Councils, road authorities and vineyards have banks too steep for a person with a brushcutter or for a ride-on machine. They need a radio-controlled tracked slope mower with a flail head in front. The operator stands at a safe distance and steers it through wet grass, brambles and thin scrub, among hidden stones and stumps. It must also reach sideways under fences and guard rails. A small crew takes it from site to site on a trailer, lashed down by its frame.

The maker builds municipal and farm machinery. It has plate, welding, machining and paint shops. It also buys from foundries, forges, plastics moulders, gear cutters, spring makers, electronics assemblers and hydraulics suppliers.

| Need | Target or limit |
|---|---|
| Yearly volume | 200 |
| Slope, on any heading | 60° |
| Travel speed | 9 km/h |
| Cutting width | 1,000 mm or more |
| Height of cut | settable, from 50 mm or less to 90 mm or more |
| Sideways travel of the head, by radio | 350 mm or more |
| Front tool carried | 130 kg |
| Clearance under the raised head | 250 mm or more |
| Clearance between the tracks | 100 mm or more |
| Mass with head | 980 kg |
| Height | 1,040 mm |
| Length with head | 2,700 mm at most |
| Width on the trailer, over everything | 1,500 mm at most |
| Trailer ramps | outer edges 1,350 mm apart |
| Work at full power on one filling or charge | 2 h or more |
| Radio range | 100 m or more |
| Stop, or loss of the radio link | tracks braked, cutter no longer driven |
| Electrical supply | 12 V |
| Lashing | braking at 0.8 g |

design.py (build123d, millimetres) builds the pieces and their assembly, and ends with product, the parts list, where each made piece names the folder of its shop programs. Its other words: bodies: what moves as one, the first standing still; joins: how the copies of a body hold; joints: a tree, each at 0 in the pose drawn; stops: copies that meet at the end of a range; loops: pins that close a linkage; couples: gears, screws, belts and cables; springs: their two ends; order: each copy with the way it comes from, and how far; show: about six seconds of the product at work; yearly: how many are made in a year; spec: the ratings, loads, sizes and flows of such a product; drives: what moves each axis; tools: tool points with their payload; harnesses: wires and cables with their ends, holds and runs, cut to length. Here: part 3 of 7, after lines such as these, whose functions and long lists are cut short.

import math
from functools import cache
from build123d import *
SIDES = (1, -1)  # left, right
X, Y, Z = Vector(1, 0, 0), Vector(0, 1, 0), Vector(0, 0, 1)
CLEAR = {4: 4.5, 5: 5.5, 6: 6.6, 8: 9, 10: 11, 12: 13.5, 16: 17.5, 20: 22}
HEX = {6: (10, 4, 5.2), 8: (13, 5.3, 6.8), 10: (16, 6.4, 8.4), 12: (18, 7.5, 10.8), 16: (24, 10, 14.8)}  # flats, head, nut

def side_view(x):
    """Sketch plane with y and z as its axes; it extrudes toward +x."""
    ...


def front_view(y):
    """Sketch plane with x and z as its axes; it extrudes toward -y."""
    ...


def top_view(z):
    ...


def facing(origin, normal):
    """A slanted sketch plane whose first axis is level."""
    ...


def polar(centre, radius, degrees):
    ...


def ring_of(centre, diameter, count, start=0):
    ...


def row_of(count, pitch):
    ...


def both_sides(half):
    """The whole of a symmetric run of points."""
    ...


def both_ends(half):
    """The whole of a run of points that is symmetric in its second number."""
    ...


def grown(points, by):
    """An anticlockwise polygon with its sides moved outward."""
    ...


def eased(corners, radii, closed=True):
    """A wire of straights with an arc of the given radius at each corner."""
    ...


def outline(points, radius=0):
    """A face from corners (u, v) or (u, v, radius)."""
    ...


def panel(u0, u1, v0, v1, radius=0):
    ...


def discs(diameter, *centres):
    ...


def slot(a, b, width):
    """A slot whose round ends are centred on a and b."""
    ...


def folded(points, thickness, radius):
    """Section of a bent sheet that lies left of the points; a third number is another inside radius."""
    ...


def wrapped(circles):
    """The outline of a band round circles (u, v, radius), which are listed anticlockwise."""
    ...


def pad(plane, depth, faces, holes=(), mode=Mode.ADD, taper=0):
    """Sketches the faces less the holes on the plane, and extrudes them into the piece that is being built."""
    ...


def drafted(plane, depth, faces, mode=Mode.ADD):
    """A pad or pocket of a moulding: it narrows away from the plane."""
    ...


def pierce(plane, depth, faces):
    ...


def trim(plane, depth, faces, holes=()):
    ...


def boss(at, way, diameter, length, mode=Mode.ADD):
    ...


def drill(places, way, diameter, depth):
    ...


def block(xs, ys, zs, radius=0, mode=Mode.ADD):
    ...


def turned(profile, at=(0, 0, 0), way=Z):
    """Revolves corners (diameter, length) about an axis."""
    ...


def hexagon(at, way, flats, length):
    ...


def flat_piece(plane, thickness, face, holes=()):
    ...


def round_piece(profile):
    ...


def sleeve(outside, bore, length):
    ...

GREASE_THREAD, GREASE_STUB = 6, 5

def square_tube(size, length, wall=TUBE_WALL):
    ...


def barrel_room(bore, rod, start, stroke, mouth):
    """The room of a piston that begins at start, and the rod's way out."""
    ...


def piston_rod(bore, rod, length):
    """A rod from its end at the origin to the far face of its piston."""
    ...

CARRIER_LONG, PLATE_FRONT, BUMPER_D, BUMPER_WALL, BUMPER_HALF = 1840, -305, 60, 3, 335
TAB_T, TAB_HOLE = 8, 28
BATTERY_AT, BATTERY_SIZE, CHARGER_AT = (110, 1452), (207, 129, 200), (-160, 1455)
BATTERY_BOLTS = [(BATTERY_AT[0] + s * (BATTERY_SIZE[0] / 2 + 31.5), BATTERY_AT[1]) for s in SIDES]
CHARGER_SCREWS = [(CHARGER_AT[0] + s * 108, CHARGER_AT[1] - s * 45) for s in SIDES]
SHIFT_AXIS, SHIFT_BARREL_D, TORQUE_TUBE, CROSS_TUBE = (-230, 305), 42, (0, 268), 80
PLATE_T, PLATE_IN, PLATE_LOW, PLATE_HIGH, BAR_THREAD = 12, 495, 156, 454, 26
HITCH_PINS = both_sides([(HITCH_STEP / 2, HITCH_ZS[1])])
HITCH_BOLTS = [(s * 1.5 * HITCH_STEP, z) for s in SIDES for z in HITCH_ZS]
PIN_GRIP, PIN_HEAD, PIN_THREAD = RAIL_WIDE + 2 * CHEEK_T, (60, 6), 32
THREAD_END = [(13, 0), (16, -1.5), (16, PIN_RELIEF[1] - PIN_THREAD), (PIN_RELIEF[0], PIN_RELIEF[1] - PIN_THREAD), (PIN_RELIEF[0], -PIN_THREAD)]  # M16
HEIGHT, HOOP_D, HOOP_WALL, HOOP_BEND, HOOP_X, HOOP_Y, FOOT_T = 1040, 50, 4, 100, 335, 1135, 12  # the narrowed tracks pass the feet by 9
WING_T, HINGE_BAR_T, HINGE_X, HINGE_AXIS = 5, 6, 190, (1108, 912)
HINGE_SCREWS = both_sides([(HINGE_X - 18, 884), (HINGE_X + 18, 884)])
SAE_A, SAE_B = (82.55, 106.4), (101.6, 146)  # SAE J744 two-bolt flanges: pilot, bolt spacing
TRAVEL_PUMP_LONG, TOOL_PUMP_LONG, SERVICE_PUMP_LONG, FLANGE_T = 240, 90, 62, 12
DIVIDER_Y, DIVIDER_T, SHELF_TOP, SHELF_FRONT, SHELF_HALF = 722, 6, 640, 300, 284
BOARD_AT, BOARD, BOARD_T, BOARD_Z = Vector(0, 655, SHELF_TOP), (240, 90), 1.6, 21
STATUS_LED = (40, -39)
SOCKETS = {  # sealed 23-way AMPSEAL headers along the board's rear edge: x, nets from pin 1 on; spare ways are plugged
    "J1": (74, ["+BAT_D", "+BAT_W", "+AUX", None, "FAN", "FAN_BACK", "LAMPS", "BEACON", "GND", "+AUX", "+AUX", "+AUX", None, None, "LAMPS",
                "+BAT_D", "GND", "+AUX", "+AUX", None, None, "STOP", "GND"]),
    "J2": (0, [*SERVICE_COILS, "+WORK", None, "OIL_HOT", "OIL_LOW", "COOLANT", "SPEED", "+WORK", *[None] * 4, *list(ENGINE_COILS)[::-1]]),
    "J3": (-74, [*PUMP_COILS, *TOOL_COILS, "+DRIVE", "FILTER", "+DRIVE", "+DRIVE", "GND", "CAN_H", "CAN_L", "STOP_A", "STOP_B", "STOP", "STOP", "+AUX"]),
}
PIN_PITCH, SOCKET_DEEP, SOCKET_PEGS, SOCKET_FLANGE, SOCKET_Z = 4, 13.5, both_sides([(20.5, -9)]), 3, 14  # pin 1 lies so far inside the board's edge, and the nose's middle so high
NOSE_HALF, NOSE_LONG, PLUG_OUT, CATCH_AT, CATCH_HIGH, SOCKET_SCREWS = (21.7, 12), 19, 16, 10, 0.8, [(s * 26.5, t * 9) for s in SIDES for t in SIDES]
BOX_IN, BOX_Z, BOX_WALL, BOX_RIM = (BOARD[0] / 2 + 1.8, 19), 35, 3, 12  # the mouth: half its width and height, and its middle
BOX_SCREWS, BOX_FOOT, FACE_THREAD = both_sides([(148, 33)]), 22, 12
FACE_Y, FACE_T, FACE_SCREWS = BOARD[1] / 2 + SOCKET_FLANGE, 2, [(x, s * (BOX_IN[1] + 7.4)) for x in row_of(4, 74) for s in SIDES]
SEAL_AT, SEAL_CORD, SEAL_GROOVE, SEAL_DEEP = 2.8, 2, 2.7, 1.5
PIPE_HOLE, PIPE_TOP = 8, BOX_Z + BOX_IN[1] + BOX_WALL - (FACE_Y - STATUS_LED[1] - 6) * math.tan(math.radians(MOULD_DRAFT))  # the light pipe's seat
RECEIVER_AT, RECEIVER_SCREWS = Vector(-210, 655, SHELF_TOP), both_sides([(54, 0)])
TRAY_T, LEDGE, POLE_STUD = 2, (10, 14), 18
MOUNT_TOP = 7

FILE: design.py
def make_tie_mount():
    with BuildPart() as mount:
        block((-14, 14), (-14, 14), (0, 2), 3)
        pad(front_view(3), 6, panel(-6, 6, 0, MOUNT_TOP), [panel(-3, 3, 2, MOUNT_TOP - 2)])
    return mount.part


def make_battery_tray():
    wide, deep, _ = BATTERY_SIZE
    lip = deep / 2 + TRAY_T
    return flat_piece(side_view(15 - wide / 2), wide - 30, folded(both_sides([(lip, 0), (lip, 22)]), TRAY_T, 2))


def make_battery_clamp():
    """Draws the battery's ledge down onto the tray."""
    half, high = BATTERY_SIZE[0] / 2, LEDGE[1] + TRAY_T
    with BuildPart() as clamp:
        pad(front_view(20), 40, folded([(half + 0.5, high), (half + LEDGE[0] + 3, high), (half + LEDGE[0] + 3, 0), (half + 45, 0)], 2, 3))
        drill([(BATTERY_BOLTS[0][0] - BATTERY_AT[0], 0, 0)], Z, CLEAR[8], 2)
    return clamp.part


def make_charger():
    with BuildPart() as cradle:
        holes = [(x - CHARGER_AT[0], y - CHARGER_AT[1]) for x, y in CHARGER_SCREWS]
        pad(top_view(0), 6, slot(*holes, 24), discs(CLEAR[8], *holes))
        block((-96, 96), (-58, 58), (0, 60), 14)
        block((-90, 90), (-52, 52), (25, 60), 12, Mode.SUBTRACT)
    return cradle.part


def make_transmitter():
    with BuildPart() as radio:
        block((-90, 90), (-52, 52), (0, 85), 12)
        for s in SIDES:
            turned([(0, 85), (44, 85), (14, 105), (10, 125), (20, 132), (16, 142), (0, 142)], (s * 50, 0, 0))
        boss((0, 25, 85), Z, 28, 18)
    return radio.part


def make_receiver():
    with BuildPart() as receiver:
        pad(top_view(0), 4, panel(-62, 62, -14, 14, 6), discs(CLEAR[6], *RECEIVER_SCREWS))
        block((-44, 44), (-40, 40), (0, 48), 8)
        boss((20, 0, 48), Z, 10, 120)
    return receiver.part


def make_control_board():
    pegs = [(x + u, BOARD[1] / 2 + v) for x, _ in SOCKETS.values() for u, v in SOCKET_PEGS]
    pins = [(x + u, BOARD[1] / 2 - SOCKET_DEEP + PIN_PITCH * k) for x, _ in SOCKETS.values() for k, count in enumerate((8, 7, 8)) for u in row_of(count, PIN_PITCH)]
    return flat_piece(top_view(0), BOARD_T, panel(-BOARD[0] / 2, BOARD[0] / 2, -BOARD[1] / 2, BOARD[1] / 2), discs(2.85, *pegs) + discs(1.75, *pins))


def nose_outline(more=0):
    return panel(-NOSE_HALF[0] - more, NOSE_HALF[0] + more, -NOSE_HALF[1] - more, NOSE_HALF[1] + more, 5 + more)


def make_board_header():
    """Its flange seals on the inside of the box's face; z points out of the box, and y down."""
    with BuildPart() as socket:
        block((-30.4, 30.4), (-16, 16), (-SOCKET_FLANGE, 0), 3)
        block((-23.5, 23.5), (-10, SOCKET_Z), (-SOCKET_FLANGE - SOCKET_DEEP - 2, 0))
        pad(top_view(-9), 9, discs(7, *SOCKET_SCREWS))
        pad(top_view(0), NOSE_LONG, nose_outline(), [nose_outline(-2)])
        pad(side_view(-3), 6, outline([(-NOSE_HALF[1], CATCH_AT), (-NOSE_HALF[1] - CATCH_HIGH, CATCH_AT), (-NOSE_HALF[1], CATCH_AT + 3)]))
        drill([(*p, 0) for p in SOCKET_SCREWS], -Z, 2.3, 8)
    return socket.part


def make_board_plug():
    with BuildPart() as plug:
        pad(top_view(0), NOSE_LONG, nose_outline(-2))
        pad(top_view(NOSE_LONG), PLUG_OUT, nose_outline(1))
        latch = [(0, NOSE_LONG + 12), (1.2, NOSE_LONG + 12), (1.2, CATCH_AT), (0.1, CATCH_AT), (1.2, CATCH_AT - 3), (2.7, CATCH_AT - 3), (2.7, NOSE_LONG + 15), (0, NOSE_LONG + 15)]
        pad(side_view(-4), 8, outline([(-NOSE_HALF[1] - up, z) for up, z in latch]))
    return plug.part


def box_outline(more=0):
    x, z = (half + more for half in BOX_IN)
    return panel(-x, x, BOX_Z - z, BOX_Z + z, 2 + more)


def cover_moulding():
    """A closed sleeve. The board slides into the grooves at its end, and the face seals on an O-ring in its rim."""
    mouth, deep, x = front_view(FACE_Y), FACE_Y + BOARD[1] / 2 + 0.5, BOARD[0] / 2
    with BuildPart() as cover:
        drafted(mouth, deep + BOX_WALL, box_outline(BOX_WALL))
        drafted(mouth, BOX_WALL + 1, box_outline(BOX_RIM - 0.5))
        drafted(mouth, FACE_THREAD + 2, [slot((u, BOX_Z + v / 2), (u, BOX_Z + v), 7) for u, v in FACE_SCREWS])
        drafted(mouth, deep, box_outline(), Mode.SUBTRACT)
        drafted(Plane((0, FACE_Y - deep, 0), -X, Y), 30, [panel(s * x - 2.5, s * x + 2.5, z, z + 2.4) for s in SIDES for z in (BOARD_Z - 2.4, BOARD_Z + BOARD_T + 0.2)])
        pad(mouth, SEAL_DEEP, box_outline(SEAL_AT + SEAL_GROOVE / 2), [box_outline(SEAL_AT - SEAL_GROOVE / 2)], Mode.SUBTRACT)
        drill([(u, FACE_Y, BOX_Z + v) for u, v in FACE_SCREWS], -Y, 2.8, FACE_THREAD)
    return cover.part


def make_control_cover():
    with BuildPart() as cover:
        add(cover_moulding())
        drill([(*STATUS_LED, PIPE_TOP + 1)], -Z, PIPE_HOLE, BOX_WALL + 2)
    return cover.part


def make_control_face():
    """Carries headers, board and cover, and stands on two folded feet."""
    windows = [Pos(x, BOARD_Z + BOARD_T + SOCKET_Z) * face for x, _ in SOCKETS.values() for face in (nose_outline(1), *discs(3.2, *SOCKET_SCREWS))]
    back, half = FACE_Y + FACE_T, abs(BOX_SCREWS[0][0]) + BOX_FOOT / 2
    with BuildPart() as face:
        wings = outline(both_sides([(half, 8), (half, BOX_Z, 8), (BOX_IN[0], BOX_Z + 25)]))
        pad(front_view(back), FACE_T, [box_outline(BOX_RIM - 0.2), wings], windows + discs(3.8, *((u, BOX_Z + v) for u, v in FACE_SCREWS)))
        for x, y in BOX_SCREWS:
            pad(side_view(x - BOX_FOOT / 2), BOX_FOOT, folded([(y - BOX_FOOT / 2, 0), (back, 0), (back, 10)], FACE_T, 2))
        drill(BOX_SCREWS, Z, CLEAR[6], FACE_T)
    return face.part


def make_control_seal():
    """An O-ring, which the face squeezes by a quarter."""
    x, z = (half + SEAL_AT for half in BOX_IN)
    path = eased([Vector(s * x, FACE_Y - SEAL_DEEP + SEAL_CORD / 2, BOX_Z + t * z) for s, t in ((1, 1), (-1, 1), (-1, -1), (1, -1))], [2 + SEAL_AT] * 4, closed=True)
    with BuildPart() as seal:
        with BuildSketch(Plane(path @ 0, z_dir=path % 0)):
            Circle(SEAL_CORD / 2)
        sweep(path=path)
    return seal.part


def make_light_pipe():
    return round_piece([(0, -31), (7.8, -31), (7.8, 0), (12, 0), (9, 2), (0, 2.5)])


def make_stop_button():
    return round_piece([(0, -45), (21, -45), (21, -14), (22, -14), (22, 0), (30, 0), (30, 10), (20, 12), (20, 18), (40, 18), (40, 26), (28, 32), (0, 33)])


def make_key_switch():
    with BuildPart() as switch:
        turned([(0, -45), (21, -45), (21, -14), (22, -14), (22, 0), (30, 0), (27, 8), (0, 8)])
        pad(side_view(-1.5), 3, panel(-11, 11, 6, 32, 5))
    return switch.part


def make_stop_nut():
    return flat_piece(top_view(0), 6, outline(ring_of((0, 0), 32, 6)), discs(22, (0, 0)))


# ---------------------------------------------------------------- flail head
HEAD_IN, SIDE_T, SHELL_T, HEAD_BACK = 605, 6, 3, -308
HEAD_OUT = HEAD_IN + SIDE_T
ROTOR, BELT_SPAN, BELT_SLOPE, BELT_TAKE_UP = (-600, 250), 303, 55, (-16, 14)
DRIVE = polar(ROTOR, BELT_SPAN, BELT_SLOPE)
MOTOR_SLIDE_T, SLIDE_LIP, JACK_LUG_AT, JACK_LUG_T, JACK_HIGH, JACK_LONG = 8, 80, 102, 12, 28, 60  # lip and lug lie so far down the belt from the motor
SHELL = [(-393, 176), (-393, 402), (-510, 466), (-645, 466), (-773, 318), (-842, 318)]
FRONT_BAR = [(-832, 318), (-832, 348), (-900, 340), (-893, 300)]
LIP_T, LIP_HIGH, LIP_OUT, LIP_DROP, LIP_SCREWS = 2, 22, 15, 2, [(x, 12) for x in row_of(5, 270)]
BAR_FACE = facing((0, *FRONT_BAR[3]), X.cross(Vector(0, *FRONT_BAR[2]) - Vector(0, *FRONT_BAR[3])))  # from the bar's lower edge up
FLAP_ROD, FLAP_ROD_D, FLAPS, FLAP_PITCH, FLAP_WIDE, FLAP_LONG, FLAP_T, FLAP_HANG = (-864, 312), 12, 16, 74.4, 73, 170, 4, 5
FLAP_BAYS, HANGER_T = 4, 5
BAY_PITCH = FLAPS / FLAP_BAYS * FLAP_PITCH + HANGER_T + 1
FLAP_CURL = FLAP_ROD_D / 2 + 0.5
FLAP_SWING, FLAP_STOP_D, FLAP_STOP_WALL = 32, 25, 2  # the stop keeps the flaps out of the hammers' circle
FLAP_STOP = polar(polar(FLAP_ROD, 80, FLAP_SWING - 90), FLAP_STOP_D / 2 - FLAP_CURL, FLAP_SWING)
HEAD_BEAM, HEAD_BEAM_WALL, STOCK_T, STOCK_HALF, STOCK_TOP, STOCK_FRONT = (-353, 360), 3, 8, 200, 498, -425
SUPPORT_AT, SUPPORT_D, SUPPORT_HIGH, SUPPORT_CAP = (78, -372), 58, 112, 78
HOSE_ARM_D, HOSE_ARM_WALL, HOSE_ARM_LONG, HOSE_ARM_SLOPE = 25, 3, 180, 25
ROTOR_D, ROTOR_WALL, ROTOR_HALF, JOURNAL_D, SEAT_D = 101.6, 5, 553, 30, 25
ROTOR_SLOT = JOURNAL_D + 4
# At these angles the hammers' pulls of 15 kN cancel, and so do their moments and the bow that they give the tube: 0.15 mm and 1.4 kg mm are left at 3000 rpm
HAMMER_ANGLES = (0, 170, 255, 144, 24, 99, 314, 229, 328, 126)

HAMMERS, HAMMER_PITCH, HAMMER_WIDE, EYE_WIDE, HAMMER_PIN_R, TIP_CIRCLE_R = len(HAMMER_ANGLES), 114, 116, 40, 78, 165
LUG_T, LUG_GAP, LUG_BORE, HAMMER_BUSH_D, EYE_R = 10, 42, 16.5, 23, 20
ROTOR_UNIT, ROTOR_RING, ROTOR_FLANGE, ROTOR_UNIT_HALF, ROTOR_UNIT_BOLTS = 40.2, 38.1, 13, 54, [(s * 41.5, t * 41.5) for s in SIDES for t in SIDES]  # UCF 206
ROLLER_UNIT, ROLLER_RING, ROLLER_FLANGE, ROLLER_UNIT_BOLTS = 33.3, 31, 11, both_sides([(45, 0)])  # UCFL 204
# A sleeve on each end of the rotor runs over the bearing's housing and inside a fixed ring, so that nothing winds onto the seal
STUB_FLANGE, WRAP_D, WRAP_WALL, WRAP_LONG, WRAP_SPIGOT, WRAP_RING_D, WRAP_RING_T, WRAP_GAP = 5, 95, 5, 30, 2, 146, 12, 1.5
KEY_HOLE_D, KEY_HOLE_AT, KEY_HOLE_WAYS = 10, 12, [X.rotate(Axis.Z, 120 * k) for k in range(3)]  # over the bearing's grub screws, which stand 120 degrees apart
LUBE_REACH, LUBE_HIGH, LUBE_BLOCK, LUBE_STUB = 128, 7, 14, 14  # a pipe leads the grease in from a nipple outside the side plate, behind the guard
GAUGE, GAUGE_D, GAUGE_WALL, GAUGE_HALF, GAUGE_JOURNAL = (-380, 100), 139.7, 3, 552, 20  # rear roller; in float it climbs all that passes under the lowest cut
GAUGE_DISC_T, GAUGE_DISC_X = 8, GAUGE_HALF - 13
GAUGE_HUB, GAUGE_LAND = 60, 6  # the stub's hub spreads its bending over the disc, and stands out on each side for the weld
BRACKET_T, BRACKET_ZS = 10, (132, 152, 172)  # a pair of holes for each height of cut: 40, 70 and 100
BRACKET_IN, BRACKET_HOLES = HEAD_IN - BRACKET_T, [(GAUGE[0] + u, z) for z in BRACKET_ZS for u, _ in ROLLER_UNIT_BOLTS]
BRACKET_BOLTS = BRACKET_HOLES[:2]
PULLEY_D, PULLEY_WIDE, PULLEY_X, GROOVES, GROOVE_TOP, GROOVE_FLOOR, GROOVE_DEEP = 125, 50, 622, (10, 25, 40), 12.7, 4.2, 13.8  # SPA, ISO 4183
KEY, KEY_LONG, KEY_SUNK = (8, 7), 36, 4  # DIN 6885 A
KEYWAY_TOP = SEAT_D / 2 + 3.3
GUARD_X, GUARD_T, GUARD_R = 690, 2, 90
GUARD_CORNERS = [(-686, 297, 5), (-677, 224, 5), (-616, 168, 5), (-548, 185, 5)]
GUARD_STUD = (-544, 201)
BEARING_GUARD, BEARING_GUARD_WIDE, BEARING_GUARD_DEEP = Plane((-HEAD_OUT, -742, 348), x_dir=Y.rotate(Axis.X, 48), z_dir=-X), 250, 20  # x runs up the shell's slope
BEARING_GUARD_SCREWS, GUARD_SPACER_D, GUARD_SPACER_WALL = [(60, 30), (200, 220)], 16, 3
SPARE_HOLES = [(-849, 272), (-820, 290)]  # for a push bar; screws keep their threads clean
SKID_T, SHOE_WIDE, SKID_BOLTS = 5, 40, [(-748, 180), (-712, 118), (-555, 120)]
SHOE = [(-700, 80), (-662, 68), (-560, 68), (-522, 88)]


def head_side(crown, holes):
    """A side plate of the housing; crown is its top edge from back to front."""
    edge = [(-650, 472, 15), (-772, 328, 6), (-912, 352, 8), (-897, 292, 20), (-790, 160, 30), (-700, 95, 40), (-508, 78, 60), (HEAD_BACK, 100, 35), *crown]
    bolts = [(ROTOR[0] + u, ROTOR[1] + v) for u, v in ROTOR_UNIT_BOLTS] + BRACKET_BOLTS + SKID_BOLTS
    small = discs(CLEAR[10], *bolts) + discs(FLAP_ROD_D + 0.5, FLAP_ROD) + discs(8, *SPARE_HOLES) + discs(CLEAR[6], polar(ROTOR, LUBE_REACH, 0))
    return flat_piece(side_view(-SIDE_T / 2), SIDE_T, outline(edge), holes + small)


def make_left_side_plate():
    """Rises behind the belt guard; the motor slides in its slots to tighten the belt, and the rotor comes in from below."""
    y, z = DRIVE

    def along_belt(at, width):
        return slot(*(polar(at, way, BELT_SLOPE) for way in BELT_TAKE_UP), width)

    slots = [along_belt(DRIVE, SAE_A[0] + 0.5), *(along_belt(at, CLEAR[10]) for at in ring_of(DRIVE, SAE_A[1], 2, BELT_SLOPE + 90)), slot(ROTOR, (ROTOR[0], 0), ROTOR_SLOT)]
    return head_side([(HEAD_BACK, 410, 20), (y + 92, 450, 20), (y + 92, z + 92, 90), (y - 48, z + 92, 90), (-548, 486, 40)], slots + discs(6, GUARD_STUD))


def make_right_side_plate():
    taps = discs(8, *(tuple(BEARING_GUARD.from_local_coords(p))[1:] for p in BEARING_GUARD_SCREWS))
    return head_side([(HEAD_BACK, 410, 20), (-400, 412, 20), (-505, 470, 20), (-540, 512, 25), (-590, 512, 25), (-606, 472, 6)], discs(20, (-566, 488)) + discs(ROTOR_SLOT, ROTOR) + taps)


def make_head_shell():
    """Its back wall reaches down to the roller, between the brackets."""
    with BuildPart() as shell:
        pad(side_view(-HEAD_IN), 2 * HEAD_IN, folded(SHELL, SHELL_T, 8))
        pierce(front_view(SHELL[0][0]), SHELL_T, [panel(s * (BRACKET_IN - 3), s * (HEAD_OUT + 5), 0, BRACKET_ZS[-1] + 20, 3) for s in SIDES])
    return shell.part


def make_front_bar():
    with BuildPart() as bar:
        pad(side_view(-HEAD_IN), 2 * HEAD_IN, folded(FRONT_BAR, SHELL_T, 6))
        pierce(BAR_FACE.offset(-SHELL_T), SHELL_T, discs(6, *LIP_SCREWS))
    return bar.part


def make_front_lip():
    """The bar's wearing edge, which bends the growth over; z points forward."""
    with BuildPart() as lip:
        pad(side_view(1 - HEAD_IN), 2 * HEAD_IN - 2, folded([(-LIP_DROP, LIP_OUT), (-LIP_DROP, 0), (LIP_HIGH, 0)], LIP_T, 2))
        pierce(top_view(0), LIP_T, discs(CLEAR[6], *LIP_SCREWS))
    return lip.part


def make_head_beam():
    return square_tube(CROSS_TUBE, 2 * HEAD_IN, wall=HEAD_BEAM_WALL)


def make_headstock():
    with BuildPart() as stock:
        pad(side_view(-STOCK_HALF), 2 * STOCK_HALF, folded([(PLATE_FRONT, PLATE_LOW), (PLATE_FRONT, STOCK_TOP), (STOCK_FRONT, STOCK_TOP)], STOCK_T, 12))
        trim(top_view(0), 600, outline(both_sides([(STOCK_HALF, STOCK_FRONT, 40), (STOCK_HALF, PLATE_FRONT)])))
        pierce(front_view(PLATE_FRONT), STOCK_T, discs(CLEAR[12], *HITCH_BOLTS, *HITCH_PINS))
        drill([(*SUPPORT_AT, STOCK_TOP)], -Z, CLEAR[16], STOCK_T)
    return stock.part


HITCH_PIN_PROFILE = [(7, 0), (13.2, -8), *((d, -8 - PLATE_T - STOCK_T - z) for d, z in ((13.2, 0), (22, 0), (22, 6)))]


def make_hitch_pin():
    """Its nose finds a hole of the tool plate; the head hangs on two of them while the bolts go in."""
    return round_piece([(0, 0), *HITCH_PIN_PROFILE, (0, HITCH_PIN_PROFILE[-1][1])])


def plain_nut(d, flats, high):
    with BuildPart() as nut:
        hexagon((0, 0, 0), Z, flats, high)
        drill([(0, 0, 0)], Z, d, high)
    return nut.part


def make_hitch_nut():
    """DIN 929."""
    return plain_nut(12, 19, 10)


SUPPORT_PROFILE = [*THREAD_END, *((d, -PIN_THREAD - z) for d, z in ((SUPPORT_D, 0), (SUPPORT_D, SUPPORT_HIGH - 38), (SUPPORT_CAP, SUPPORT_HIGH - 26), (SUPPORT_CAP, SUPPORT_HIGH)))]


def make_hose_support():
    return round_piece([(0, 0), *SUPPORT_PROFILE, (0, SUPPORT_PROFILE[-1][1])])


def make_hose_arm():
    """Slopes down from the support; the hoses are tied to its end."""
    with BuildPart() as arm:
        pad(side_view(-20), HOSE_ARM_LONG + 20, discs(HOSE_ARM_D, (0, 0)), discs(HOSE_ARM_D - 2 * HOSE_ARM_WALL, (0, 0)))
        split(bisect_by=Plane((0, 0, 0), z_dir=X.rotate(Axis.Y, -HOSE_ARM_SLOPE)))
    return arm.part


def make_flap():
    """Hangs on the rod by its curled edge."""
    inside, outside = FLAP_CURL, FLAP_CURL + FLAP_T
    with BuildPart() as flap:
        pad(side_view(-FLAP_WIDE / 2), FLAP_WIDE, discs(2 * outside, (0, 0)), discs(2 * inside, (0, 0)) + [outline([(0, 0), (-20, 0), polar((0, 0), 30, 240)])])
        pad(side_view(-FLAP_WIDE / 2), FLAP_WIDE, panel(-outside, -inside, -FLAP_LONG, 0))
    return flap.part


FLAP_ROD_HALF, FLAP_ROD_THREAD = HEAD_OUT + 18, 22


def make_flap_rod():
    return round_piece([(0, -FLAP_ROD_HALF), (FLAP_ROD_D, -FLAP_ROD_HALF), (FLAP_ROD_D, FLAP_ROD_HALF), (0, FLAP_ROD_HALF)])


def make_flap_stop():
    return sleeve(FLAP_STOP_D, FLAP_STOP_D - 2 * FLAP_STOP_WALL, 2 * HEAD_IN)


def make_flap_hanger():
    """Carries the rod and the stop between two bays of flaps; its nose shows under the front bar."""
    (y, z), (lip, under) = FLAP_STOP, (SHELL[-1][0] - 1, SHELL[-1][1] - SHELL_T)
    face = outline([(y - 24, z - 8, 3), (y + 26, z - 8, 3), (-782, under), (lip, under), (lip, 330, 4), (-884, 330, 8), (-884, 297, 2), (-896, 295, 3), (-896, 280, 6), (-870, 280, 20)])
    return flat_piece(side_view(-HANGER_T / 2), HANGER_T, face, [slot(FLAP_STOP, (y, z - 40), FLAP_STOP_D + 0.3), *discs(FLAP_ROD_D + 1, FLAP_ROD)])


def make_roller_bracket():
    y, z = GAUGE
    holes = discs(10, *BRACKET_HOLES, *((y + u, z + v) for u, v in ROLLER_UNIT_BOLTS))
    return flat_piece(side_view(-BRACKET_T / 2), BRACKET_T, panel(y - 62, y + 62, z - 32, BRACKET_ZS[-1] + 16, 16), holes)


def make_rotor_tube():
    return sleeve(ROTOR_D, ROTOR_D - 2 * ROTOR_WALL, 2 * ROTOR_HALF)


def make_roller_tube():
    return sleeve(GAUGE_D, GAUGE_D - 2 * GAUGE_WALL, 2 * GAUGE_HALF)


def make_roller_disc():
    return flat_piece(top_view(0), GAUGE_DISC_T, discs(GAUGE_D - 2 * GAUGE_WALL - 0.4, (0, 0)), discs(GAUGE_HUB + 0.3, (0, 0)))


def stub_profile(steps, end):
    """From the tip inward: steps (diameter, x where it begins), each with a lead-in."""
    tip, ends = steps[0][1], [x for _, x in steps[1:]] + [end]
    return [p for (d, x), to in zip(steps, ends) for p in ((d - 2, x - tip), (d, x - tip - 1), (d, to - tip))]


PLUG_D, PLUG_LONG, CENTRE_D = ROTOR_D - 2 * ROTOR_WALL - 0.4, 30, 12
CENTRE_DEEP = CENTRE_D / 2 / math.tan(math.radians(30))


def rotor_stub(steps):
    """Its shoulder seats on the tube's end, and its plug goes inside. The journals are ground between the centre holes after welding."""
    profile = stub_profile([*steps, (WRAP_D - 2 * WRAP_WALL - 0.4, ROTOR_HALF + STUB_FLANGE + WRAP_SPIGOT), (ROTOR_D, ROTOR_HALF + STUB_FLANGE)], ROTOR_HALF)
    return profile + [(d, profile[-1][1] - z) for d, z in ((PLUG_D, 0), (PLUG_D, PLUG_LONG - 1), (PLUG_D - 2, PLUG_LONG))]


RELIEF_DEEP, RELIEF_FLAT, RELIEF_LONG = 0.3, 1.4, 2.5  # undercut DIN 509 E at each ground shoulder


def ground_rounds(profile):
    """Diameter, near end and shoulder of each journal and seat."""
    return [(d, near, far) for (d, near), (same, far) in zip(profile, profile[1:]) if d == same < JOURNAL_D + 1]


def relieved(profile):
    reliefs = {(d, far): [(d, far + RELIEF_LONG), (d - 2 * RELIEF_DEEP, far + RELIEF_FLAT), (d - 2 * RELIEF_DEEP, far)] for d, _, far in ground_rounds(profile)}
    return [q for p in profile for q in reliefs.get(p, [p])]


SHAFT_END, SHAFT_THREAD = PULLEY_X + PULLEY_WIDE - 1, 24
JOURNAL_FIT, SHAFT_D = 0.01, SEAT_D - 0.02  # k5, g6
END_ROOM = 3  # the bearings are set along their journals to the width of the welded housing, and locked by their grub screws
DRIVE_STUB = rotor_stub([(SHAFT_D, SHAFT_END), (JOURNAL_D + JOURNAL_FIT, PULLEY_X), (40, HEAD_IN - ROTOR_UNIT)])
IDLE_STUB = rotor_stub([(JOURNAL_D + JOURNAL_FIT, HEAD_IN - 1), (40, HEAD_IN - ROTOR_UNIT - END_ROOM)])
ROLLER_STUB = stub_profile([(GAUGE_JOURNAL + JOURNAL_FIT, BRACKET_IN - 1), (30, BRACKET_IN - ROLLER_UNIT - END_ROOM / 2),
                            (GAUGE_HUB, GAUGE_DISC_X + GAUGE_DISC_T + GAUGE_LAND)], GAUGE_DISC_X - GAUGE_LAND)
KEY_AT = PULLEY_WIDE / 2 - 1  # from the shaft's end


def key_outline():
    return slot((0, -KEY_AT - (KEY_LONG - KEY[0]) / 2), (0, -KEY_AT + (KEY_LONG - KEY[0]) / 2), KEY[0])


def keyed_shaft(profile):
    """A shaft that ends at z = 0 in a pulley seat with a keyway and a tapped hole."""
    with BuildPart() as shaft:
        turned([(0, -SHAFT_THREAD - 7.55), (8.5, -SHAFT_THREAD - 5), (8.5, -SHAFT_THREAD), (10, -SHAFT_THREAD), (10, CENTRE_DEEP * (10 / CENTRE_D - 1)), (CENTRE_D, 0),
                *profile, (0, profile[-1][1])])
        pierce(side_view(SEAT_D / 2 - KEY_SUNK), KEY_SUNK, key_outline())
    return shaft.part


def make_drive_stub():
    return keyed_shaft(relieved(DRIVE_STUB))


def make_idle_stub():
    return round_piece([(0, -CENTRE_DEEP), (CENTRE_D, 0), *relieved(IDLE_STUB), (0, IDLE_STUB[-1][1])])


def make_roller_stub():
    return round_piece([(0, 0), *ROLLER_STUB, (0, ROLLER_STUB[-1][1])])


def make_key():
    return flat_piece(side_view(SEAT_D / 2 - KEY_SUNK), KEY[1], key_outline())


def make_rotor_lug():
    face = wrapped([(HAMMER_PIN_R, 0, 23), (30, 26, 4), (30, -26, 4)])
    return flat_piece(top_view(-LUG_T / 2), LUG_T, face, discs(ROTOR_D, (0, 0)) + discs(LUG_BORE, (HAMMER_PIN_R, 0)))


def make_hammer():
    """Eye, neck and a hooked blade with a bevelled edge; x points outward and y the way it cuts. The neck folds between the lugs until the blade lies on the tube."""
    reach = TIP_CIRCLE_R - HAMMER_PIN_R - 2
    side = outline([(-EYE_R, -EYE_R, 8), (10, -EYE_R, 18), (24, -10, 10), (reach - 24, -12, 30), (reach - 2, 6, 12), (reach, 25), (reach - 1.5, 25.5), (reach - 28, 0, 25),
                    (24, 6, 10), (10, EYE_R, 18), (-EYE_R, EYE_R, 8)])
    with BuildPart() as hammer:
        pad(top_view(-HAMMER_WIDE / 2), HAMMER_WIDE, side, discs(HAMMER_BUSH_D + 0.6, (0, 0)))
        trim(front_view(50), 100, outline(both_ends([(-25, EYE_WIDE / 2), (46, EYE_WIDE / 2, 8), (66, HAMMER_WIDE / 2, 12), (reach + 5, HAMMER_WIDE / 2)])))
    return hammer.part


def make_hammer_bush():
    """The bolt clamps it between the lugs, and the hammer swings on it."""
    return sleeve(HAMMER_BUSH_D, LUG_BORE, LUG_GAP)


def make_balance_weight():
    """Cut to length, and welded on where the balancing machine asks, to grade G16 at 3000 rpm."""
    with BuildPart() as weight:
        pad(top_view(-LUG_T / 2), LUG_T, discs(ROTOR_D + 24, (0, 0)), discs(ROTOR_D, (0, 0)))
        trim(top_view(-LUG_T / 2), LUG_T, panel(-ROTOR_D, 0, -22, 22))
    return weight.part


def flange_unit(flange, thickness, bolts, barrel, ring, high):
    with BuildPart() as housing:
        pad(top_view(0), thickness, flange, discs(12, *bolts))
        turned([(0, 0), (barrel, 0), (barrel, high - 12), (barrel - 10, high - 7), (0, high - 7)])
        drill([(0, 0, 0)], Z, ring + 0.1, high)
    return housing.part


def make_rotor_bearing():
    half = ROTOR_UNIT_HALF
    with BuildPart() as housing:
        add(flange_unit(panel(-half, half, -half, half, 12), ROTOR_FLANGE, ROTOR_UNIT_BOLTS, 80, 44, ROTOR_RING))
        drill([(half, 0, LUBE_HIGH)], -X, GREASE_THREAD, 8)
    return housing.part


def make_rotor_bearing_ring():
    return sleeve(44, JOURNAL_D, ROTOR_RING)


def make_wrap_sleeve():
    """Centred on the stub's spigot, and stitched on once the journals are ground. The bearing goes on with its grub screws under two of the key holes; the third keeps the balance."""
    with BuildPart() as wrap:
        add(sleeve(WRAP_D, WRAP_D - 2 * WRAP_WALL, WRAP_LONG))
        for way in KEY_HOLE_WAYS:
            drill([Z * KEY_HOLE_AT], way, KEY_HOLE_D, WRAP_D)
    return wrap.part


def make_wrap_ring():
    """Lies on the bearing's flange, and is the nut of its four bolts."""
    return flat_piece(top_view(0), WRAP_RING_T, discs(WRAP_RING_D, (0, 0)), discs(WRAP_D + 2 * WRAP_GAP, (0, 0)) + discs(10, *ROTOR_UNIT_BOLTS))


def make_grease_pipe():
    """Lies on the side plate; the nipple draws its elbow block against it. x points away from the rotor."""
    long, half = LUBE_REACH - ROTOR_UNIT_HALF, LUBE_BLOCK / 2
    with BuildPart() as pipe:
        block((-half, half), (-half, half), (0, LUBE_BLOCK), 2)
        turned([(0, 0), (10, 0), (10, long), (GREASE_THREAD, long), (GREASE_THREAD, long + GREASE_STUB), (0, long + GREASE_STUB)], Z * LUBE_HIGH, -X)
        drill([(0, 0, 0)], Z, GREASE_THREAD, LUBE_BLOCK - 3)
    return pipe.part


def make_roller_bearing():
    return flange_unit(wrapped([(45, 0, 12), (0, 0, 31), (-45, 0, 12), (0, 0, 31)]), ROLLER_FLANGE, ROLLER_UNIT_BOLTS, 60, 32, ROLLER_UNIT)


def make_roller_bearing_ring():
    return sleeve(32, GAUGE_JOURNAL, ROLLER_RING)


def make_pulley():
    floor = PULLEY_D - 2 * GROOVE_DEEP
    vees = [p for z in GROOVES for p in ((PULLEY_D, z - GROOVE_TOP / 2), (floor, z - GROOVE_FLOOR / 2), (floor, z + GROOVE_FLOOR / 2), (PULLEY_D, z + GROOVE_TOP / 2))]
    with BuildPart() as pulley:
        turned([(SEAT_D, 0.5), (SEAT_D + 1, 0), (PULLEY_D, 0), *vees, (PULLEY_D, PULLEY_WIDE), (SEAT_D, PULLEY_WIDE)])
        pierce(top_view(0), PULLEY_WIDE, panel(0, KEYWAY_TOP, -KEY[0] / 2, KEY[0] / 2))
    return pulley.part


END_WASHER_T, LOCK_WASHER_T = 4, 2.5


def make_pulley_washer():
    return sleeve(36, 10.5, END_WASHER_T)


def make_lock_washer():
    return sleeve(21, 10.7, LOCK_WASHER_T)


def make_belt():
    """Three V-ribs under one band."""
    def band(more):
        return wrapped([(*at, PULLEY_D / 2 + more) for at in (ROTOR, DRIVE)])

    deep = 9
    narrow = GROOVE_TOP / 2 - (GROOVE_TOP - GROOVE_FLOOR) / 2 * deep / GROOVE_DEEP
    ribs = [p for x in GROOVES for p in ((x - GROOVE_TOP / 2, 0), (x - narrow, -deep), (x + narrow, -deep), (x + GROOVE_TOP / 2, 0))]
    start = Plane((0, *polar(ROTOR, PULLEY_D / 2, BELT_SLOPE + 90)), x_dir=X, z_dir=(0, *polar((0, 0), -1, BELT_SLOPE)))
    with BuildPart() as belt:
        sweep(start * outline([*ribs, (ribs[-1][0], 2.5), (ribs[0][0], 2.5)]), (side_view(0) * band(0)).outer_wire())
    return belt.part


FLAIL_MOTOR_LONG, FLAIL_PORTS = 225, [(-16, 14), (16, 14), (0, -14)]


def make_flail_motor():
    """Gear motor with an outrigger bearing and an anti-cavitation valve; z points inboard, x to the back."""
    ears = Plane((0, 0, 0), x_dir=X.rotate(Axis.Z, 90 - BELT_SLOPE), z_dir=Z)
    with BuildPart() as motor:
        pad(ears, FLANGE_T, wrapped([(SAE_A[1] / 2, 0, 13), (0, 0, 47), (-SAE_A[1] / 2, 0, 13), (0, 0, 47)]), discs(CLEAR[10], *both_sides([(SAE_A[1] / 2, 0)])))
        turned([(0, -SIDE_T), (SAE_A[0], -SIDE_T), (SAE_A[0], 0), (78, FLANGE_T), (78, 62), (0, 62)])
        for start, end, u, v in ((62, 80, 40, 48), (80, 140, 38, 45), (140, 158, 40, 48), (158, FLAIL_MOTOR_LONG - 14, 38, 40)):
            pad(ears.offset(start), end - start, panel(-u, u, -v, v, 24))
        for u, v in FLAIL_PORTS:
            hexagon((u, -v, FLAIL_MOTOR_LONG), -Z, 24, 14)
        drill([(0, 0, -SIDE_T)], Z, JOURNAL_D + 0.1, 56)
    return motor.part


def make_flail_motor_shaft():
    return keyed_shaft([(SHAFT_D - 2, 0), (SHAFT_D, -1), (SHAFT_D, PULLEY_X - SHAFT_END), (JOURNAL_D, PULLEY_X - SHAFT_END), (JOURNAL_D, HEAD_IN - 50 - SHAFT_END)])


def make_motor_slide():
    """Takes the motor's bolts outside the side plate and covers their slots; the jack screw pushes on its lip. x runs up the belt."""
    ear = SAE_A[1] / 2
    with BuildPart() as slide:
        pad(front_view(ear + 15), 2 * ear + 30, folded([(-SLIDE_LIP, 50), (-SLIDE_LIP, 0), (62, 0)], MOTOR_SLIDE_T, 12))
        trim(top_view(0), 50, outline(both_ends([(62, 30, 10), (14, ear + 15, 10), (-14, ear + 15, 10), (-50, 26, 6), (-SLIDE_LIP, 26)])), discs(ROTOR_SLOT, (0, 0)) + discs(10, (0, ear), (0, -ear)))
    return slide.part


def make_jack_lug():
    return flat_piece(top_view(0), JACK_LUG_T, outline([(-JACK_HIGH, -20), (14, -20, 8), (14, 20, 8), (-JACK_HIGH, 20)]), discs(10, (0, 0)))


def make_jack_nut():
    """ISO 4032."""
    return plain_nut(10, HEX[10][0], HEX[10][2])


def guard_outline(less=0):
    return wrapped([(y, z, r - less) for y, z, r in [(*DRIVE, GUARD_R), *GUARD_CORNERS]])


def guard_flank(k, along):
    """Plane on the outside of the guard's front (0) or back (-1) wall, so far from its lower corner."""
    y, z, r = GUARD_CORNERS[k]
    turn = 1 if k == 0 else -1
    slope = math.degrees(math.atan2(DRIVE[1] - z, DRIVE[0] - y) + turn * math.asin((GUARD_R - r) / math.dist(DRIVE, (y, z))))
    normal = Vector(0, *polar((0, 0), 1, slope + 90 * turn))
    return Plane(Vector(HEAD_OUT + TAB_HOLE, *polar((y, z), along, slope)) + normal * r, x_dir=X.cross(normal), z_dir=normal)


GUARD_SCREWS, GUARD_PLUG, PLUG_HOLE = [guard_flank(0, 35), guard_flank(-1, 240)], guard_flank(0, 150), 22


def make_guard_face():
    return flat_piece(side_view(GUARD_X - GUARD_T), GUARD_T, guard_outline(), discs(CLEAR[6], GUARD_STUD))


def make_guard_band():
    """One strip, rolled round the motor pulley; its ends meet at the bottom."""
    a, b = (Vector(p[:2]) for p in GUARD_CORNERS[2:])
    seam = Plane((a + b) / 2, x_dir=b - a, z_dir=Z) * panel(-0.5, 0.5, -10, 10)
    with BuildPart() as band:
        pad(side_view(HEAD_OUT), GUARD_X - GUARD_T - HEAD_OUT, guard_outline(), [guard_outline(GUARD_T), seam])
        for plane, d in [(p, CLEAR[8]) for p in GUARD_SCREWS] + [(GUARD_PLUG, PLUG_HOLE)]:
            drill([plane.origin], -plane.z_dir, d, GUARD_T)
    return band.part


def make_guard_plug():
    return round_piece([(0, -6), (PLUG_HOLE - 2, -6), (PLUG_HOLE + 1.6, -GUARD_T), (PLUG_HOLE, -GUARD_T), (PLUG_HOLE, 0), (30, 0), (28, 6), (16, 12), (0, 13)])


def make_guard_stud():
    long = GUARD_X - GUARD_T - HEAD_OUT
    return round_piece([(0, -SIDE_T), (6, -SIDE_T), (6, 0), (10, 0), (10, long), (6, long), (6, long - 14), (0, long - 14)])


def make_bearing_guard():
    """A shallow channel over the rotor's idle end and its bolts."""
    wide, deep = BEARING_GUARD_WIDE, BEARING_GUARD_DEEP
    face = outline([(-30, 0), (157, 0), (157, 14, 8), (250, 120, 20), (250, wide), (15, wide), (15, wide - 14, 8), (-55, 190, 20), (-55, 45, 20), (-30, 14, 8)])
    with BuildPart() as guard:
        pad(side_view(-60), 320, folded([(wide, 0), (wide, deep), (0, deep), (0, 0)], GUARD_T, 3))
        trim(top_view(0), deep, face, discs(CLEAR[8], *BEARING_GUARD_SCREWS))
    return guard.part


def make_guard_spacer():
    return sleeve(GUARD_SPACER_D, GUARD_SPACER_D - 2 * GUARD_SPACER_WALL, BEARING_GUARD_DEEP - GUARD_T)


def make_skid_plate():
    face = outline([(-712, 236, 12), (-786, 188, 40), (-794, 140, 40), (-737, 96, 60), *((y, z, 10 + SKID_T) for y, z in SHOE), (-522, 176, 6), (-618, 156, 8), (-688, 220, 8)])
    return flat_piece(side_view(-SKID_T / 2), SKID_T, face, discs(CLEAR[10], *SKID_BOLTS))


def make_slot_filler():
    """Comes on with the left skid, and shuts the rotor's slot between cutting chamber and belt case."""
    (y, z), half = ROTOR, ROTOR_SLOT / 2 - 0.4
    return flat_piece(side_view(-SIDE_T / 2), SIDE_T, panel(y - half, y + half, 90, z - 8, 2), discs(ROTOR_SLOT, ROTOR) + [slot((y, 110), (y, 138), 16)])


def make_skid_shoe():
    return flat_piece(side_view(-SHOE_WIDE / 2), SHOE_WIDE, folded(SHOE, SKID_T, 10))


def make_skid_gusset():
    """Fends stones off the belt guard."""
    x, low = HEAD_OUT + SKID_T, SHOE[1][1] + SKID_T
    return flat_piece(front_view(0), SKID_T, outline([(x, low), (x + 32, low), (GUARD_X - 4, 125, 50), (GUARD_X - 4, 172, 4), (x, 172)]))


# ---------------------------------------------------------------- hood: thermoformed ASA, pulled upward
HOOD_WALL, HOOD_LOW, HOOD_REAR = 3, 484, 1105
SKIRT_X, SKIRT_Z, FLANK_DRAFT = 318, 440, 2.6


def flank(y, z):
    """A point of the hood's flat side."""
    return SKIRT_X - (z - SKIRT_Z) * math.tan(math.radians(FLANK_DRAFT)), y, z


FLANK = facing(flank(0, SKIRT_Z), X.rotate(Axis.Y, -FLANK_DRAFT))

# Half ribs from the tail over the brow to the chin. Points: ridge, spine edge, spine foot, shoulder, side crease, skirt.
HOOD_RIBS = [
    [(0, 1140, 966), (108, 1140, 961), (138, 1140, 945), (250, 1140, 926), flank(1140, 840), flank(1140, 440)],
    [(0, 900, 974), (108, 900, 969), (138, 900, 951), (250, 900, 932), flank(900, 832), flank(900, 440)],
    [(0, 650, 945), (104, 650, 940), (134, 650, 921), (242, 660, 904), flank(660, 820), flank(680, 440)],
    [(0, 420, 897), (90, 425, 893), (120, 430, 874), (238, 440, 866), flank(450, 808), flank(520, 440)],
    [(0, 218, 826), (56, 223, 822), (84, 228, 800), (244, 256, 800), (284, 282, 786), (315, 440, 440)],
    [(0, 172, 722), (48, 179, 722), (88, 200, 722), (256, 226, 718), (287, 256, 712), (313, 400, 436)],
    [(0, 139, 604), (76, 151, 604), (128, 176, 604), (260, 203, 594), (292, 230, 590), (311, 370, 426)],
    [(0, 128, 568), (75, 143, 568), (135, 155, 568), (265, 181, 568), (295, 211, 562), (310, 352, 412)],
    [(0, 122, 448), (80, 138, 448), (140, 150, 448), (270, 176, 448), (300, 206, 440), (310, 338, 390)]]
# Each inner point of a rib, and each inner rib, is blended over these shares of the panels before and after it.
RIB_BLENDS = [(0.25, 0.25), (0.1, 0.5), (0.5, 0.1), (0.3, 0.3), (0.15, 0.04)]
CROSS_BLENDS = [(1, 0.5), (0.5, 0.5), (0.5, 0.9), (0.1, 0.2), (0.8, 0.9), (0.1, 0.5), (0.5, 0.1)]


def blended(line, shares):
    """Poles of the chain of conics and straights that rounds off the polygon 'line'."""
    poles, taken = [line[0]], 0
    for a, b, c, (before, after) in zip(line, line[1:], line[2:], shares):
        if taken + before < 0.999:
            start = b + (a - b) * before
            poles += [(poles[-1] + start) / 2, start]
        poles, taken = poles + [b, b + (c - b) * after], after
    return poles + [(poles[-1] + line[-1]) / 2, line[-1]]


def hood_skin(depth):
    """The hood's panels and blends, so far under the paint."""
    shares = [pair[::-1] for pair in RIB_BLENDS[:0:-1]] + RIB_BLENDS
    ribs = [blended([Vector(-x, y, z) for x, y, z in rib[:0:-1]] + [Vector(p) for p in rib], shares) for rib in HOOD_RIBS]
    net = [blended(line, CROSS_BLENDS) for line in zip(*ribs)]
    wide, long = len(net) - 1, len(net[0]) - 1

    def normal(i, j):
        return (net[min(i + 1, wide)][j] - net[max(i - 1, 0)][j]).cross(net[i][min(j + 1, long)] - net[i][max(j - 1, 0)]).normalized()

    def pole(i, j):
        inward = sum((normal(i + a * (i % 2), j + b * (j % 2)) for a in SIDES for b in SIDES), Vector()) / 4
        return net[i][j] + inward * depth / inward.dot(inward)

    return Shell([Face.make_bezier_surface([[pole(i + a, j + b) for b in range(3)] for a in range(3)]) for i in range(0, wide, 2) for j in range(0, long, 2)])


@cache
def hood_body(depth):
    with BuildPart() as body:
        with Locations((0, HOOD_REAR, HOOD_LOW)):
            Box(800, 1100, 600, align=(Align.CENTER, Align.MAX, Align.MIN))
        split(bisect_by=hood_skin(depth), keep=Keep.TOP)
    return body.part


# Sunk panels: the floor's plane, and its corners, each with the slope of the wall that starts there.
CHEEK = facing((200, 214, 680), (0.17, -0.97, 0.19)), [(-60, -70, 30), (38, -32, 30), (56, 60, 8), (-28, 42, 20)]
NOSTRIL = facing((0, 203, 760), (0, -0.93, 0.37)), [(-24, -27, 30), (24, -27, 28), (38, 29, 18), (-38, 29, 28)]
LAMP_SEAT = facing((174, 237, 766), (0.16, -0.94, 0.3)), [(-84, -14, 30), (84, -2, 25), (84, 12, 14), (-68, 14, 25)]
SWAGE = facing((304.5, 548, 696), (1, 0.026, 0.019)), [(-330, -190, 20), (-192, -190, 12), (202, 200, 20), (-330, 200, 20)]
BEACON_SEAT, LOCK_SEAT = Plane((165, 900, 940.4), x_dir=(1, 0, -0.176), z_dir=(0.176, -0.037, 1)), Plane((-170, 475, 876.3), x_dir=(1, 0, 0.107), z_dir=(-0.107, -0.269, 1))
SPINE_KINK, SPINE_SLOPES, SPINE_LONG, SPINE_HALF, SPINE_WALL = (0, 482, 900), (17.2, 10), 224, 42, 14  # shallow walls
SPINE = [(facing(SPINE_KINK, (0, *polar((0, 0), 1, 90 + a))), [(s * SPINE_HALF, v + k * SPINE_LONG, SPINE_WALL) for s, k in ((-1, 0), (1, 0), (1, 1), (-1, 1))])
         for a, v in zip(SPINE_SLOPES, (-SPINE_LONG, 0))]
FLOOR_BLEND = 16
DEEP_PANELS = [(LAMP_SEAT, 16), (NOSTRIL, 20), (CHEEK, 12)]  # each with the blend of its rim
# Openings, routed after forming
POCKET_RIM, TRIM_RADIUS, LEAD_HOLE = 8, 5, 12
MOUTH = both_sides([(264, 497), (250, 543), (124, 554), (74, 540)])
FLANK_VENT = [(596, 694), (838, 713), (974, 802), (719, 792)]
VENT_SCREWS = [Plane((s * x, y, z), z_dir=(s * FLANK.z_dir.X, 0, FLANK.z_dir.Z)) for s in SIDES for x, y, z in [flank(780, 692)]]
HOOD_ARCH = [(325, 465), (1125, 465), (1125, 600), (953, 524, 14), (862, 682, 70), (566, 656, 70), (446, 531, 40)]


def pocket(floor, corners, depth, rounded=False):
    """The room of a sunk panel and of its twin on the other side, grown by depth."""
    with BuildPart() as sunk:
        pad(floor.offset(-depth), 40, outline(grown(corners, 110)))
        for (u, v, slope), after in zip(corners, corners[1:] + corners[:1]):
            start, end = (floor.from_local_coords(p) for p in ((u, v), after[:2]))
            normal = floor.z_dir.rotate(Axis((0, 0, 0), end - start), -slope)
            split(bisect_by=Plane(start - normal * depth, z_dir=normal))
        if rounded:
            fillet(sunk.edges().filter_by(lambda e: any(floor.to_local_coords(Vector(v)).Z < 1 for v in e.vertices())), FLOOR_BLEND + depth)
    return [sunk.part, sunk.part.mirror(Plane.YZ)] if floor.origin.X else [sunk.part]


@cache
def hood_form(depth):
    """The hood as a solid with its sunk panels; at the depth of its wall it is the forming tool."""
    with BuildPart() as form:
        add(hood_body(depth))
        for sunk, blend in DEEP_PANELS:
            add(pocket(*sunk, depth, rounded=True), mode=Mode.SUBTRACT)
            fillet(form.edges(Select.NEW), blend - depth)
        for sunk in SPINE + [SWAGE]:
            add(pocket(*sunk, depth), mode=Mode.SUBTRACT)
    return form.part


def hood_windows():
    """The openings as seen from the side, the front and above."""
    def opening(floor, corners):
        return [floor.from_local_coords(p) for p in grown(corners, -POCKET_RIM)]

    lamp, beacon, lock = (seat.origin for seat in (LAMP_SEAT[0], BEACON_SEAT, LOCK_SEAT))
    front = [MOUTH, [(p.X, p.Z) for p in opening(*NOSTRIL)], *([(s * p.X, p.Z) for p in opening(*CHEEK)] for s in SIDES)]
    return {"side": [outline(w, TRIM_RADIUS) for w in (FLANK_VENT, HOOD_ARCH)],
            "front": [outline(w, TRIM_RADIUS) for w in front] + discs(LEAD_HOLE, *both_sides([(lamp.X, lamp.Z)])),
            "top": [outline([(p.X, p.Y) for p in opening(*sunk)], TRIM_RADIUS) for sunk in SPINE] + discs(LEAD_HOLE, (beacon.X, beacon.Y)) + discs(22, (lock.X, lock.Y))}


def make_hood():
    windows = hood_windows()
    with BuildPart() as hood:
        add(hood_form(0))
        add(hood_form(HOOD_WALL), mode=Mode.SUBTRACT)
        pierce(side_view(-400), 800, windows["side"])
        pierce(front_view(260), 200, windows["front"])
        pierce(top_view(810), 200, windows["top"])
        for seat in VENT_SCREWS:
            drill([seat.offset(1).origin], -seat.z_dir, CLEAR[6], HOOD_WALL + 2)
    return hood.part


GRILLE_T, MESH_SLOT, MESH_PITCH = 1, 3, 7
CHIN = Plane(HOOD_RIBS[-1][0], x_dir=X, z_dir=Vector(HOOD_RIBS[-2][0]) - Vector(HOOD_RIBS[-1][0]))  # z runs up the chin
LEAF_T, LEAF_SCREWS = 5, [(0, -62), (0, -32)]
BUFFER_AT, BUFFER_HIGH, BUFFER_SQUEEZE = (268, 520), 50, 1  # the squeezed buffers press the cam against its keeper


def grille(corners, margin):
    """A convex panel with level slots that keep a margin to its edge."""
    field = grown(corners, -margin)
    low, high = min(v for _, v in field), max(v for _, v in field)
    slots = []
    for k in range(int((high - low - 1) / MESH_PITCH) + 1):
        v = low + 1 + k * MESH_PITCH
        ends = [a[0] + (b[0] - a[0]) * (v - a[1]) / (b[1] - a[1]) for a, b in zip(field, field[1:] + field[:1]) if (a[1] < v) != (b[1] < v)]
        if ends and max(ends) - min(ends) > 2 * MESH_SLOT:
            slots.append(slot((min(ends), v), (max(ends), v), MESH_SLOT))
    return flat_piece(top_view(0), GRILLE_T, outline(corners, 3), slots)


def make_cheek_grille():
    return grille(grown(CHEEK[1], -3.5), POCKET_RIM - 1)


def make_nostril_grille():
    return grille(grown(NOSTRIL[1], -3.5), POCKET_RIM - 1)


def make_spine_grille():
    return grille(grown(SPINE[1][1], -0.5), POCKET_RIM + 2)

def make_flank_grille():
    """A screw through its ear holds it while the bond sets."""
    u, v, _ = FLANK.to_local_coords(VENT_SCREWS[0].origin)
    with BuildPart() as mesh:
        add(grille(grown([tuple(FLANK.to_local_coords(Vector(flank(y, z)))) for y, z in FLANK_VENT], 6), 10))
        pad(top_view(0), GRILLE_T, slot((u, v), (u, v + 8), 18), discs(CLEAR[6], (u, v)))
    return mesh.part


def make_mouth_grille():
    sweep_back = math.degrees(math.atan2(*tuple(CHIN.to_local_coords(Vector(HOOD_RIBS[-1][3])))[1::-1]))
    apex = (0, (HOOD_WALL + 0.1) / math.cos(math.radians(sweep_back)))
    knee = polar(apex, 232, sweep_back)
    with BuildPart() as mesh:
        pad(top_view(41), 67, folded(both_sides([polar(apex, 24, sweep_back), knee, polar(knee, 44, sweep_back + 13)]), GRILLE_T, 1))
        pierce(front_view(100), 150, outline(both_sides([(78, 93), (146, 112)])))
        for s in SIDES:
            wing = facing((*apex, 0), (-Y).rotate(Axis.Z, s * sweep_back)).offset(-5)
            pierce(wing, 10, [slot((s * u, v), (s * (u + 88), v), MESH_SLOT) for u, top in ((34, 90), (132, 100)) for v in range(53, top, MESH_PITCH)])
    return mesh.part


def bonded_block(xs, ys, zs):
    """A block whose top or side follows the inside of the hood."""
    block(xs, ys, zs, 5)
    add(hood_form(HOOD_WALL), mode=Mode.INTERSECT)


@cache
def make_left_hinge_block():
    y, z = HINGE_AXIS
    with BuildPart() as pad_block:
        bonded_block((HINGE_X - 26, HINGE_X + 24), (y - 78, y - 16), (z + LEAF_T, z + 60))
        drill([(HINGE_X + u, y + v, z + LEAF_T) for u, v in LEAF_SCREWS], Z, 3.8, 13)
    return pad_block.part


def make_right_hinge_block():
    return make_left_hinge_block().mirror(Plane.YZ)


@cache
def make_left_rest_block():
    (x, y), z = BUFFER_AT, SHELF_TOP + BUFFER_HIGH - BUFFER_SQUEEZE
    with BuildPart() as pad_block:
        bonded_block((x - 12, x + 60), (y - 30, y + 14), (z, z + 30))
    return pad_block.part


def make_right_rest_block():
    return make_left_rest_block().mirror(Plane.YZ)


def make_hood_buffer():
    return round_piece([(0, -8), (6, -8), (6, 0), (30, 0), (22, BUFFER_HIGH), (0, BUFFER_HIGH)])


HINGE_BACK = HOOP_Y - HINGE_BAR_T / 2 - HINGE_AXIS[0]
HINGE_HOLES = [(x - HINGE_X, HINGE_BACK, z - HINGE_AXIS[1]) for x, z in HINGE_SCREWS[2:]]


def make_hinge_base():
    with BuildPart() as base:
        pad(front_view(HINGE_BACK), 9, panel(-30, 30, -40, 8, 4))
        for x in (-30, 20):
            pad(side_view(x), 10, outline([(-9, -9, 8), (HINGE_BACK, -14), (HINGE_BACK, 4), (-9, 10, 8)]))
        boss((-30, 0, 0), X, 10, 60)
        drill(HINGE_HOLES, -Y, 8, 9)
    return base.part


def make_hinge_leaf():
    with BuildPart() as leaf:
        boss((-19.9, 0, 0), X, 22, 39.8)
        pad(top_view(0), LEAF_T, panel(-19.9, 19.9, -76, 0), discs(CLEAR[5], *LEAF_SCREWS))
        drill([(-20, 0, 0)], X, 10, 40)
    return leaf.part


HOOD_OPEN, STAY_X, STAY_FOOT, STAY_EYE, STAY_EYE_WIDE, STAY_START = 45, 241, (HOOP_Y, 600), (910, 862), 10, 25
STAY_LONG = math.dist(STAY_FOOT, STAY_EYE)
STAY_STROKE = (Vector(HINGE_AXIS) + (Vector(STAY_EYE) - HINGE_AXIS).rotate(Axis.Z, -HOOD_OPEN) - STAY_FOOT).length - STAY_LONG


def stay_eye():
    pad(side_view(0.2 - STAY_EYE_WIDE / 2), STAY_EYE_WIDE - 0.4, discs(18, (0, 0)))
    drill([(-STAY_EYE_WIDE / 2, 0, 0)], X, 8.1, STAY_EYE_WIDE)


def make_stay_tube():
    with BuildPart() as tube:
        turned([(0, 0), (8, 0), (8, 16), (18, 20), (18, 200), (0, 200)])
        barrel_room(14, 8, STAY_START, STAY_STROKE, 200)
        stay_eye()
    return tube.part


def make_stay_rod():
    with BuildPart() as rod:
        piston_rod(14, 8, STAY_LONG - STAY_START)
        stay_eye()
    return rod.part
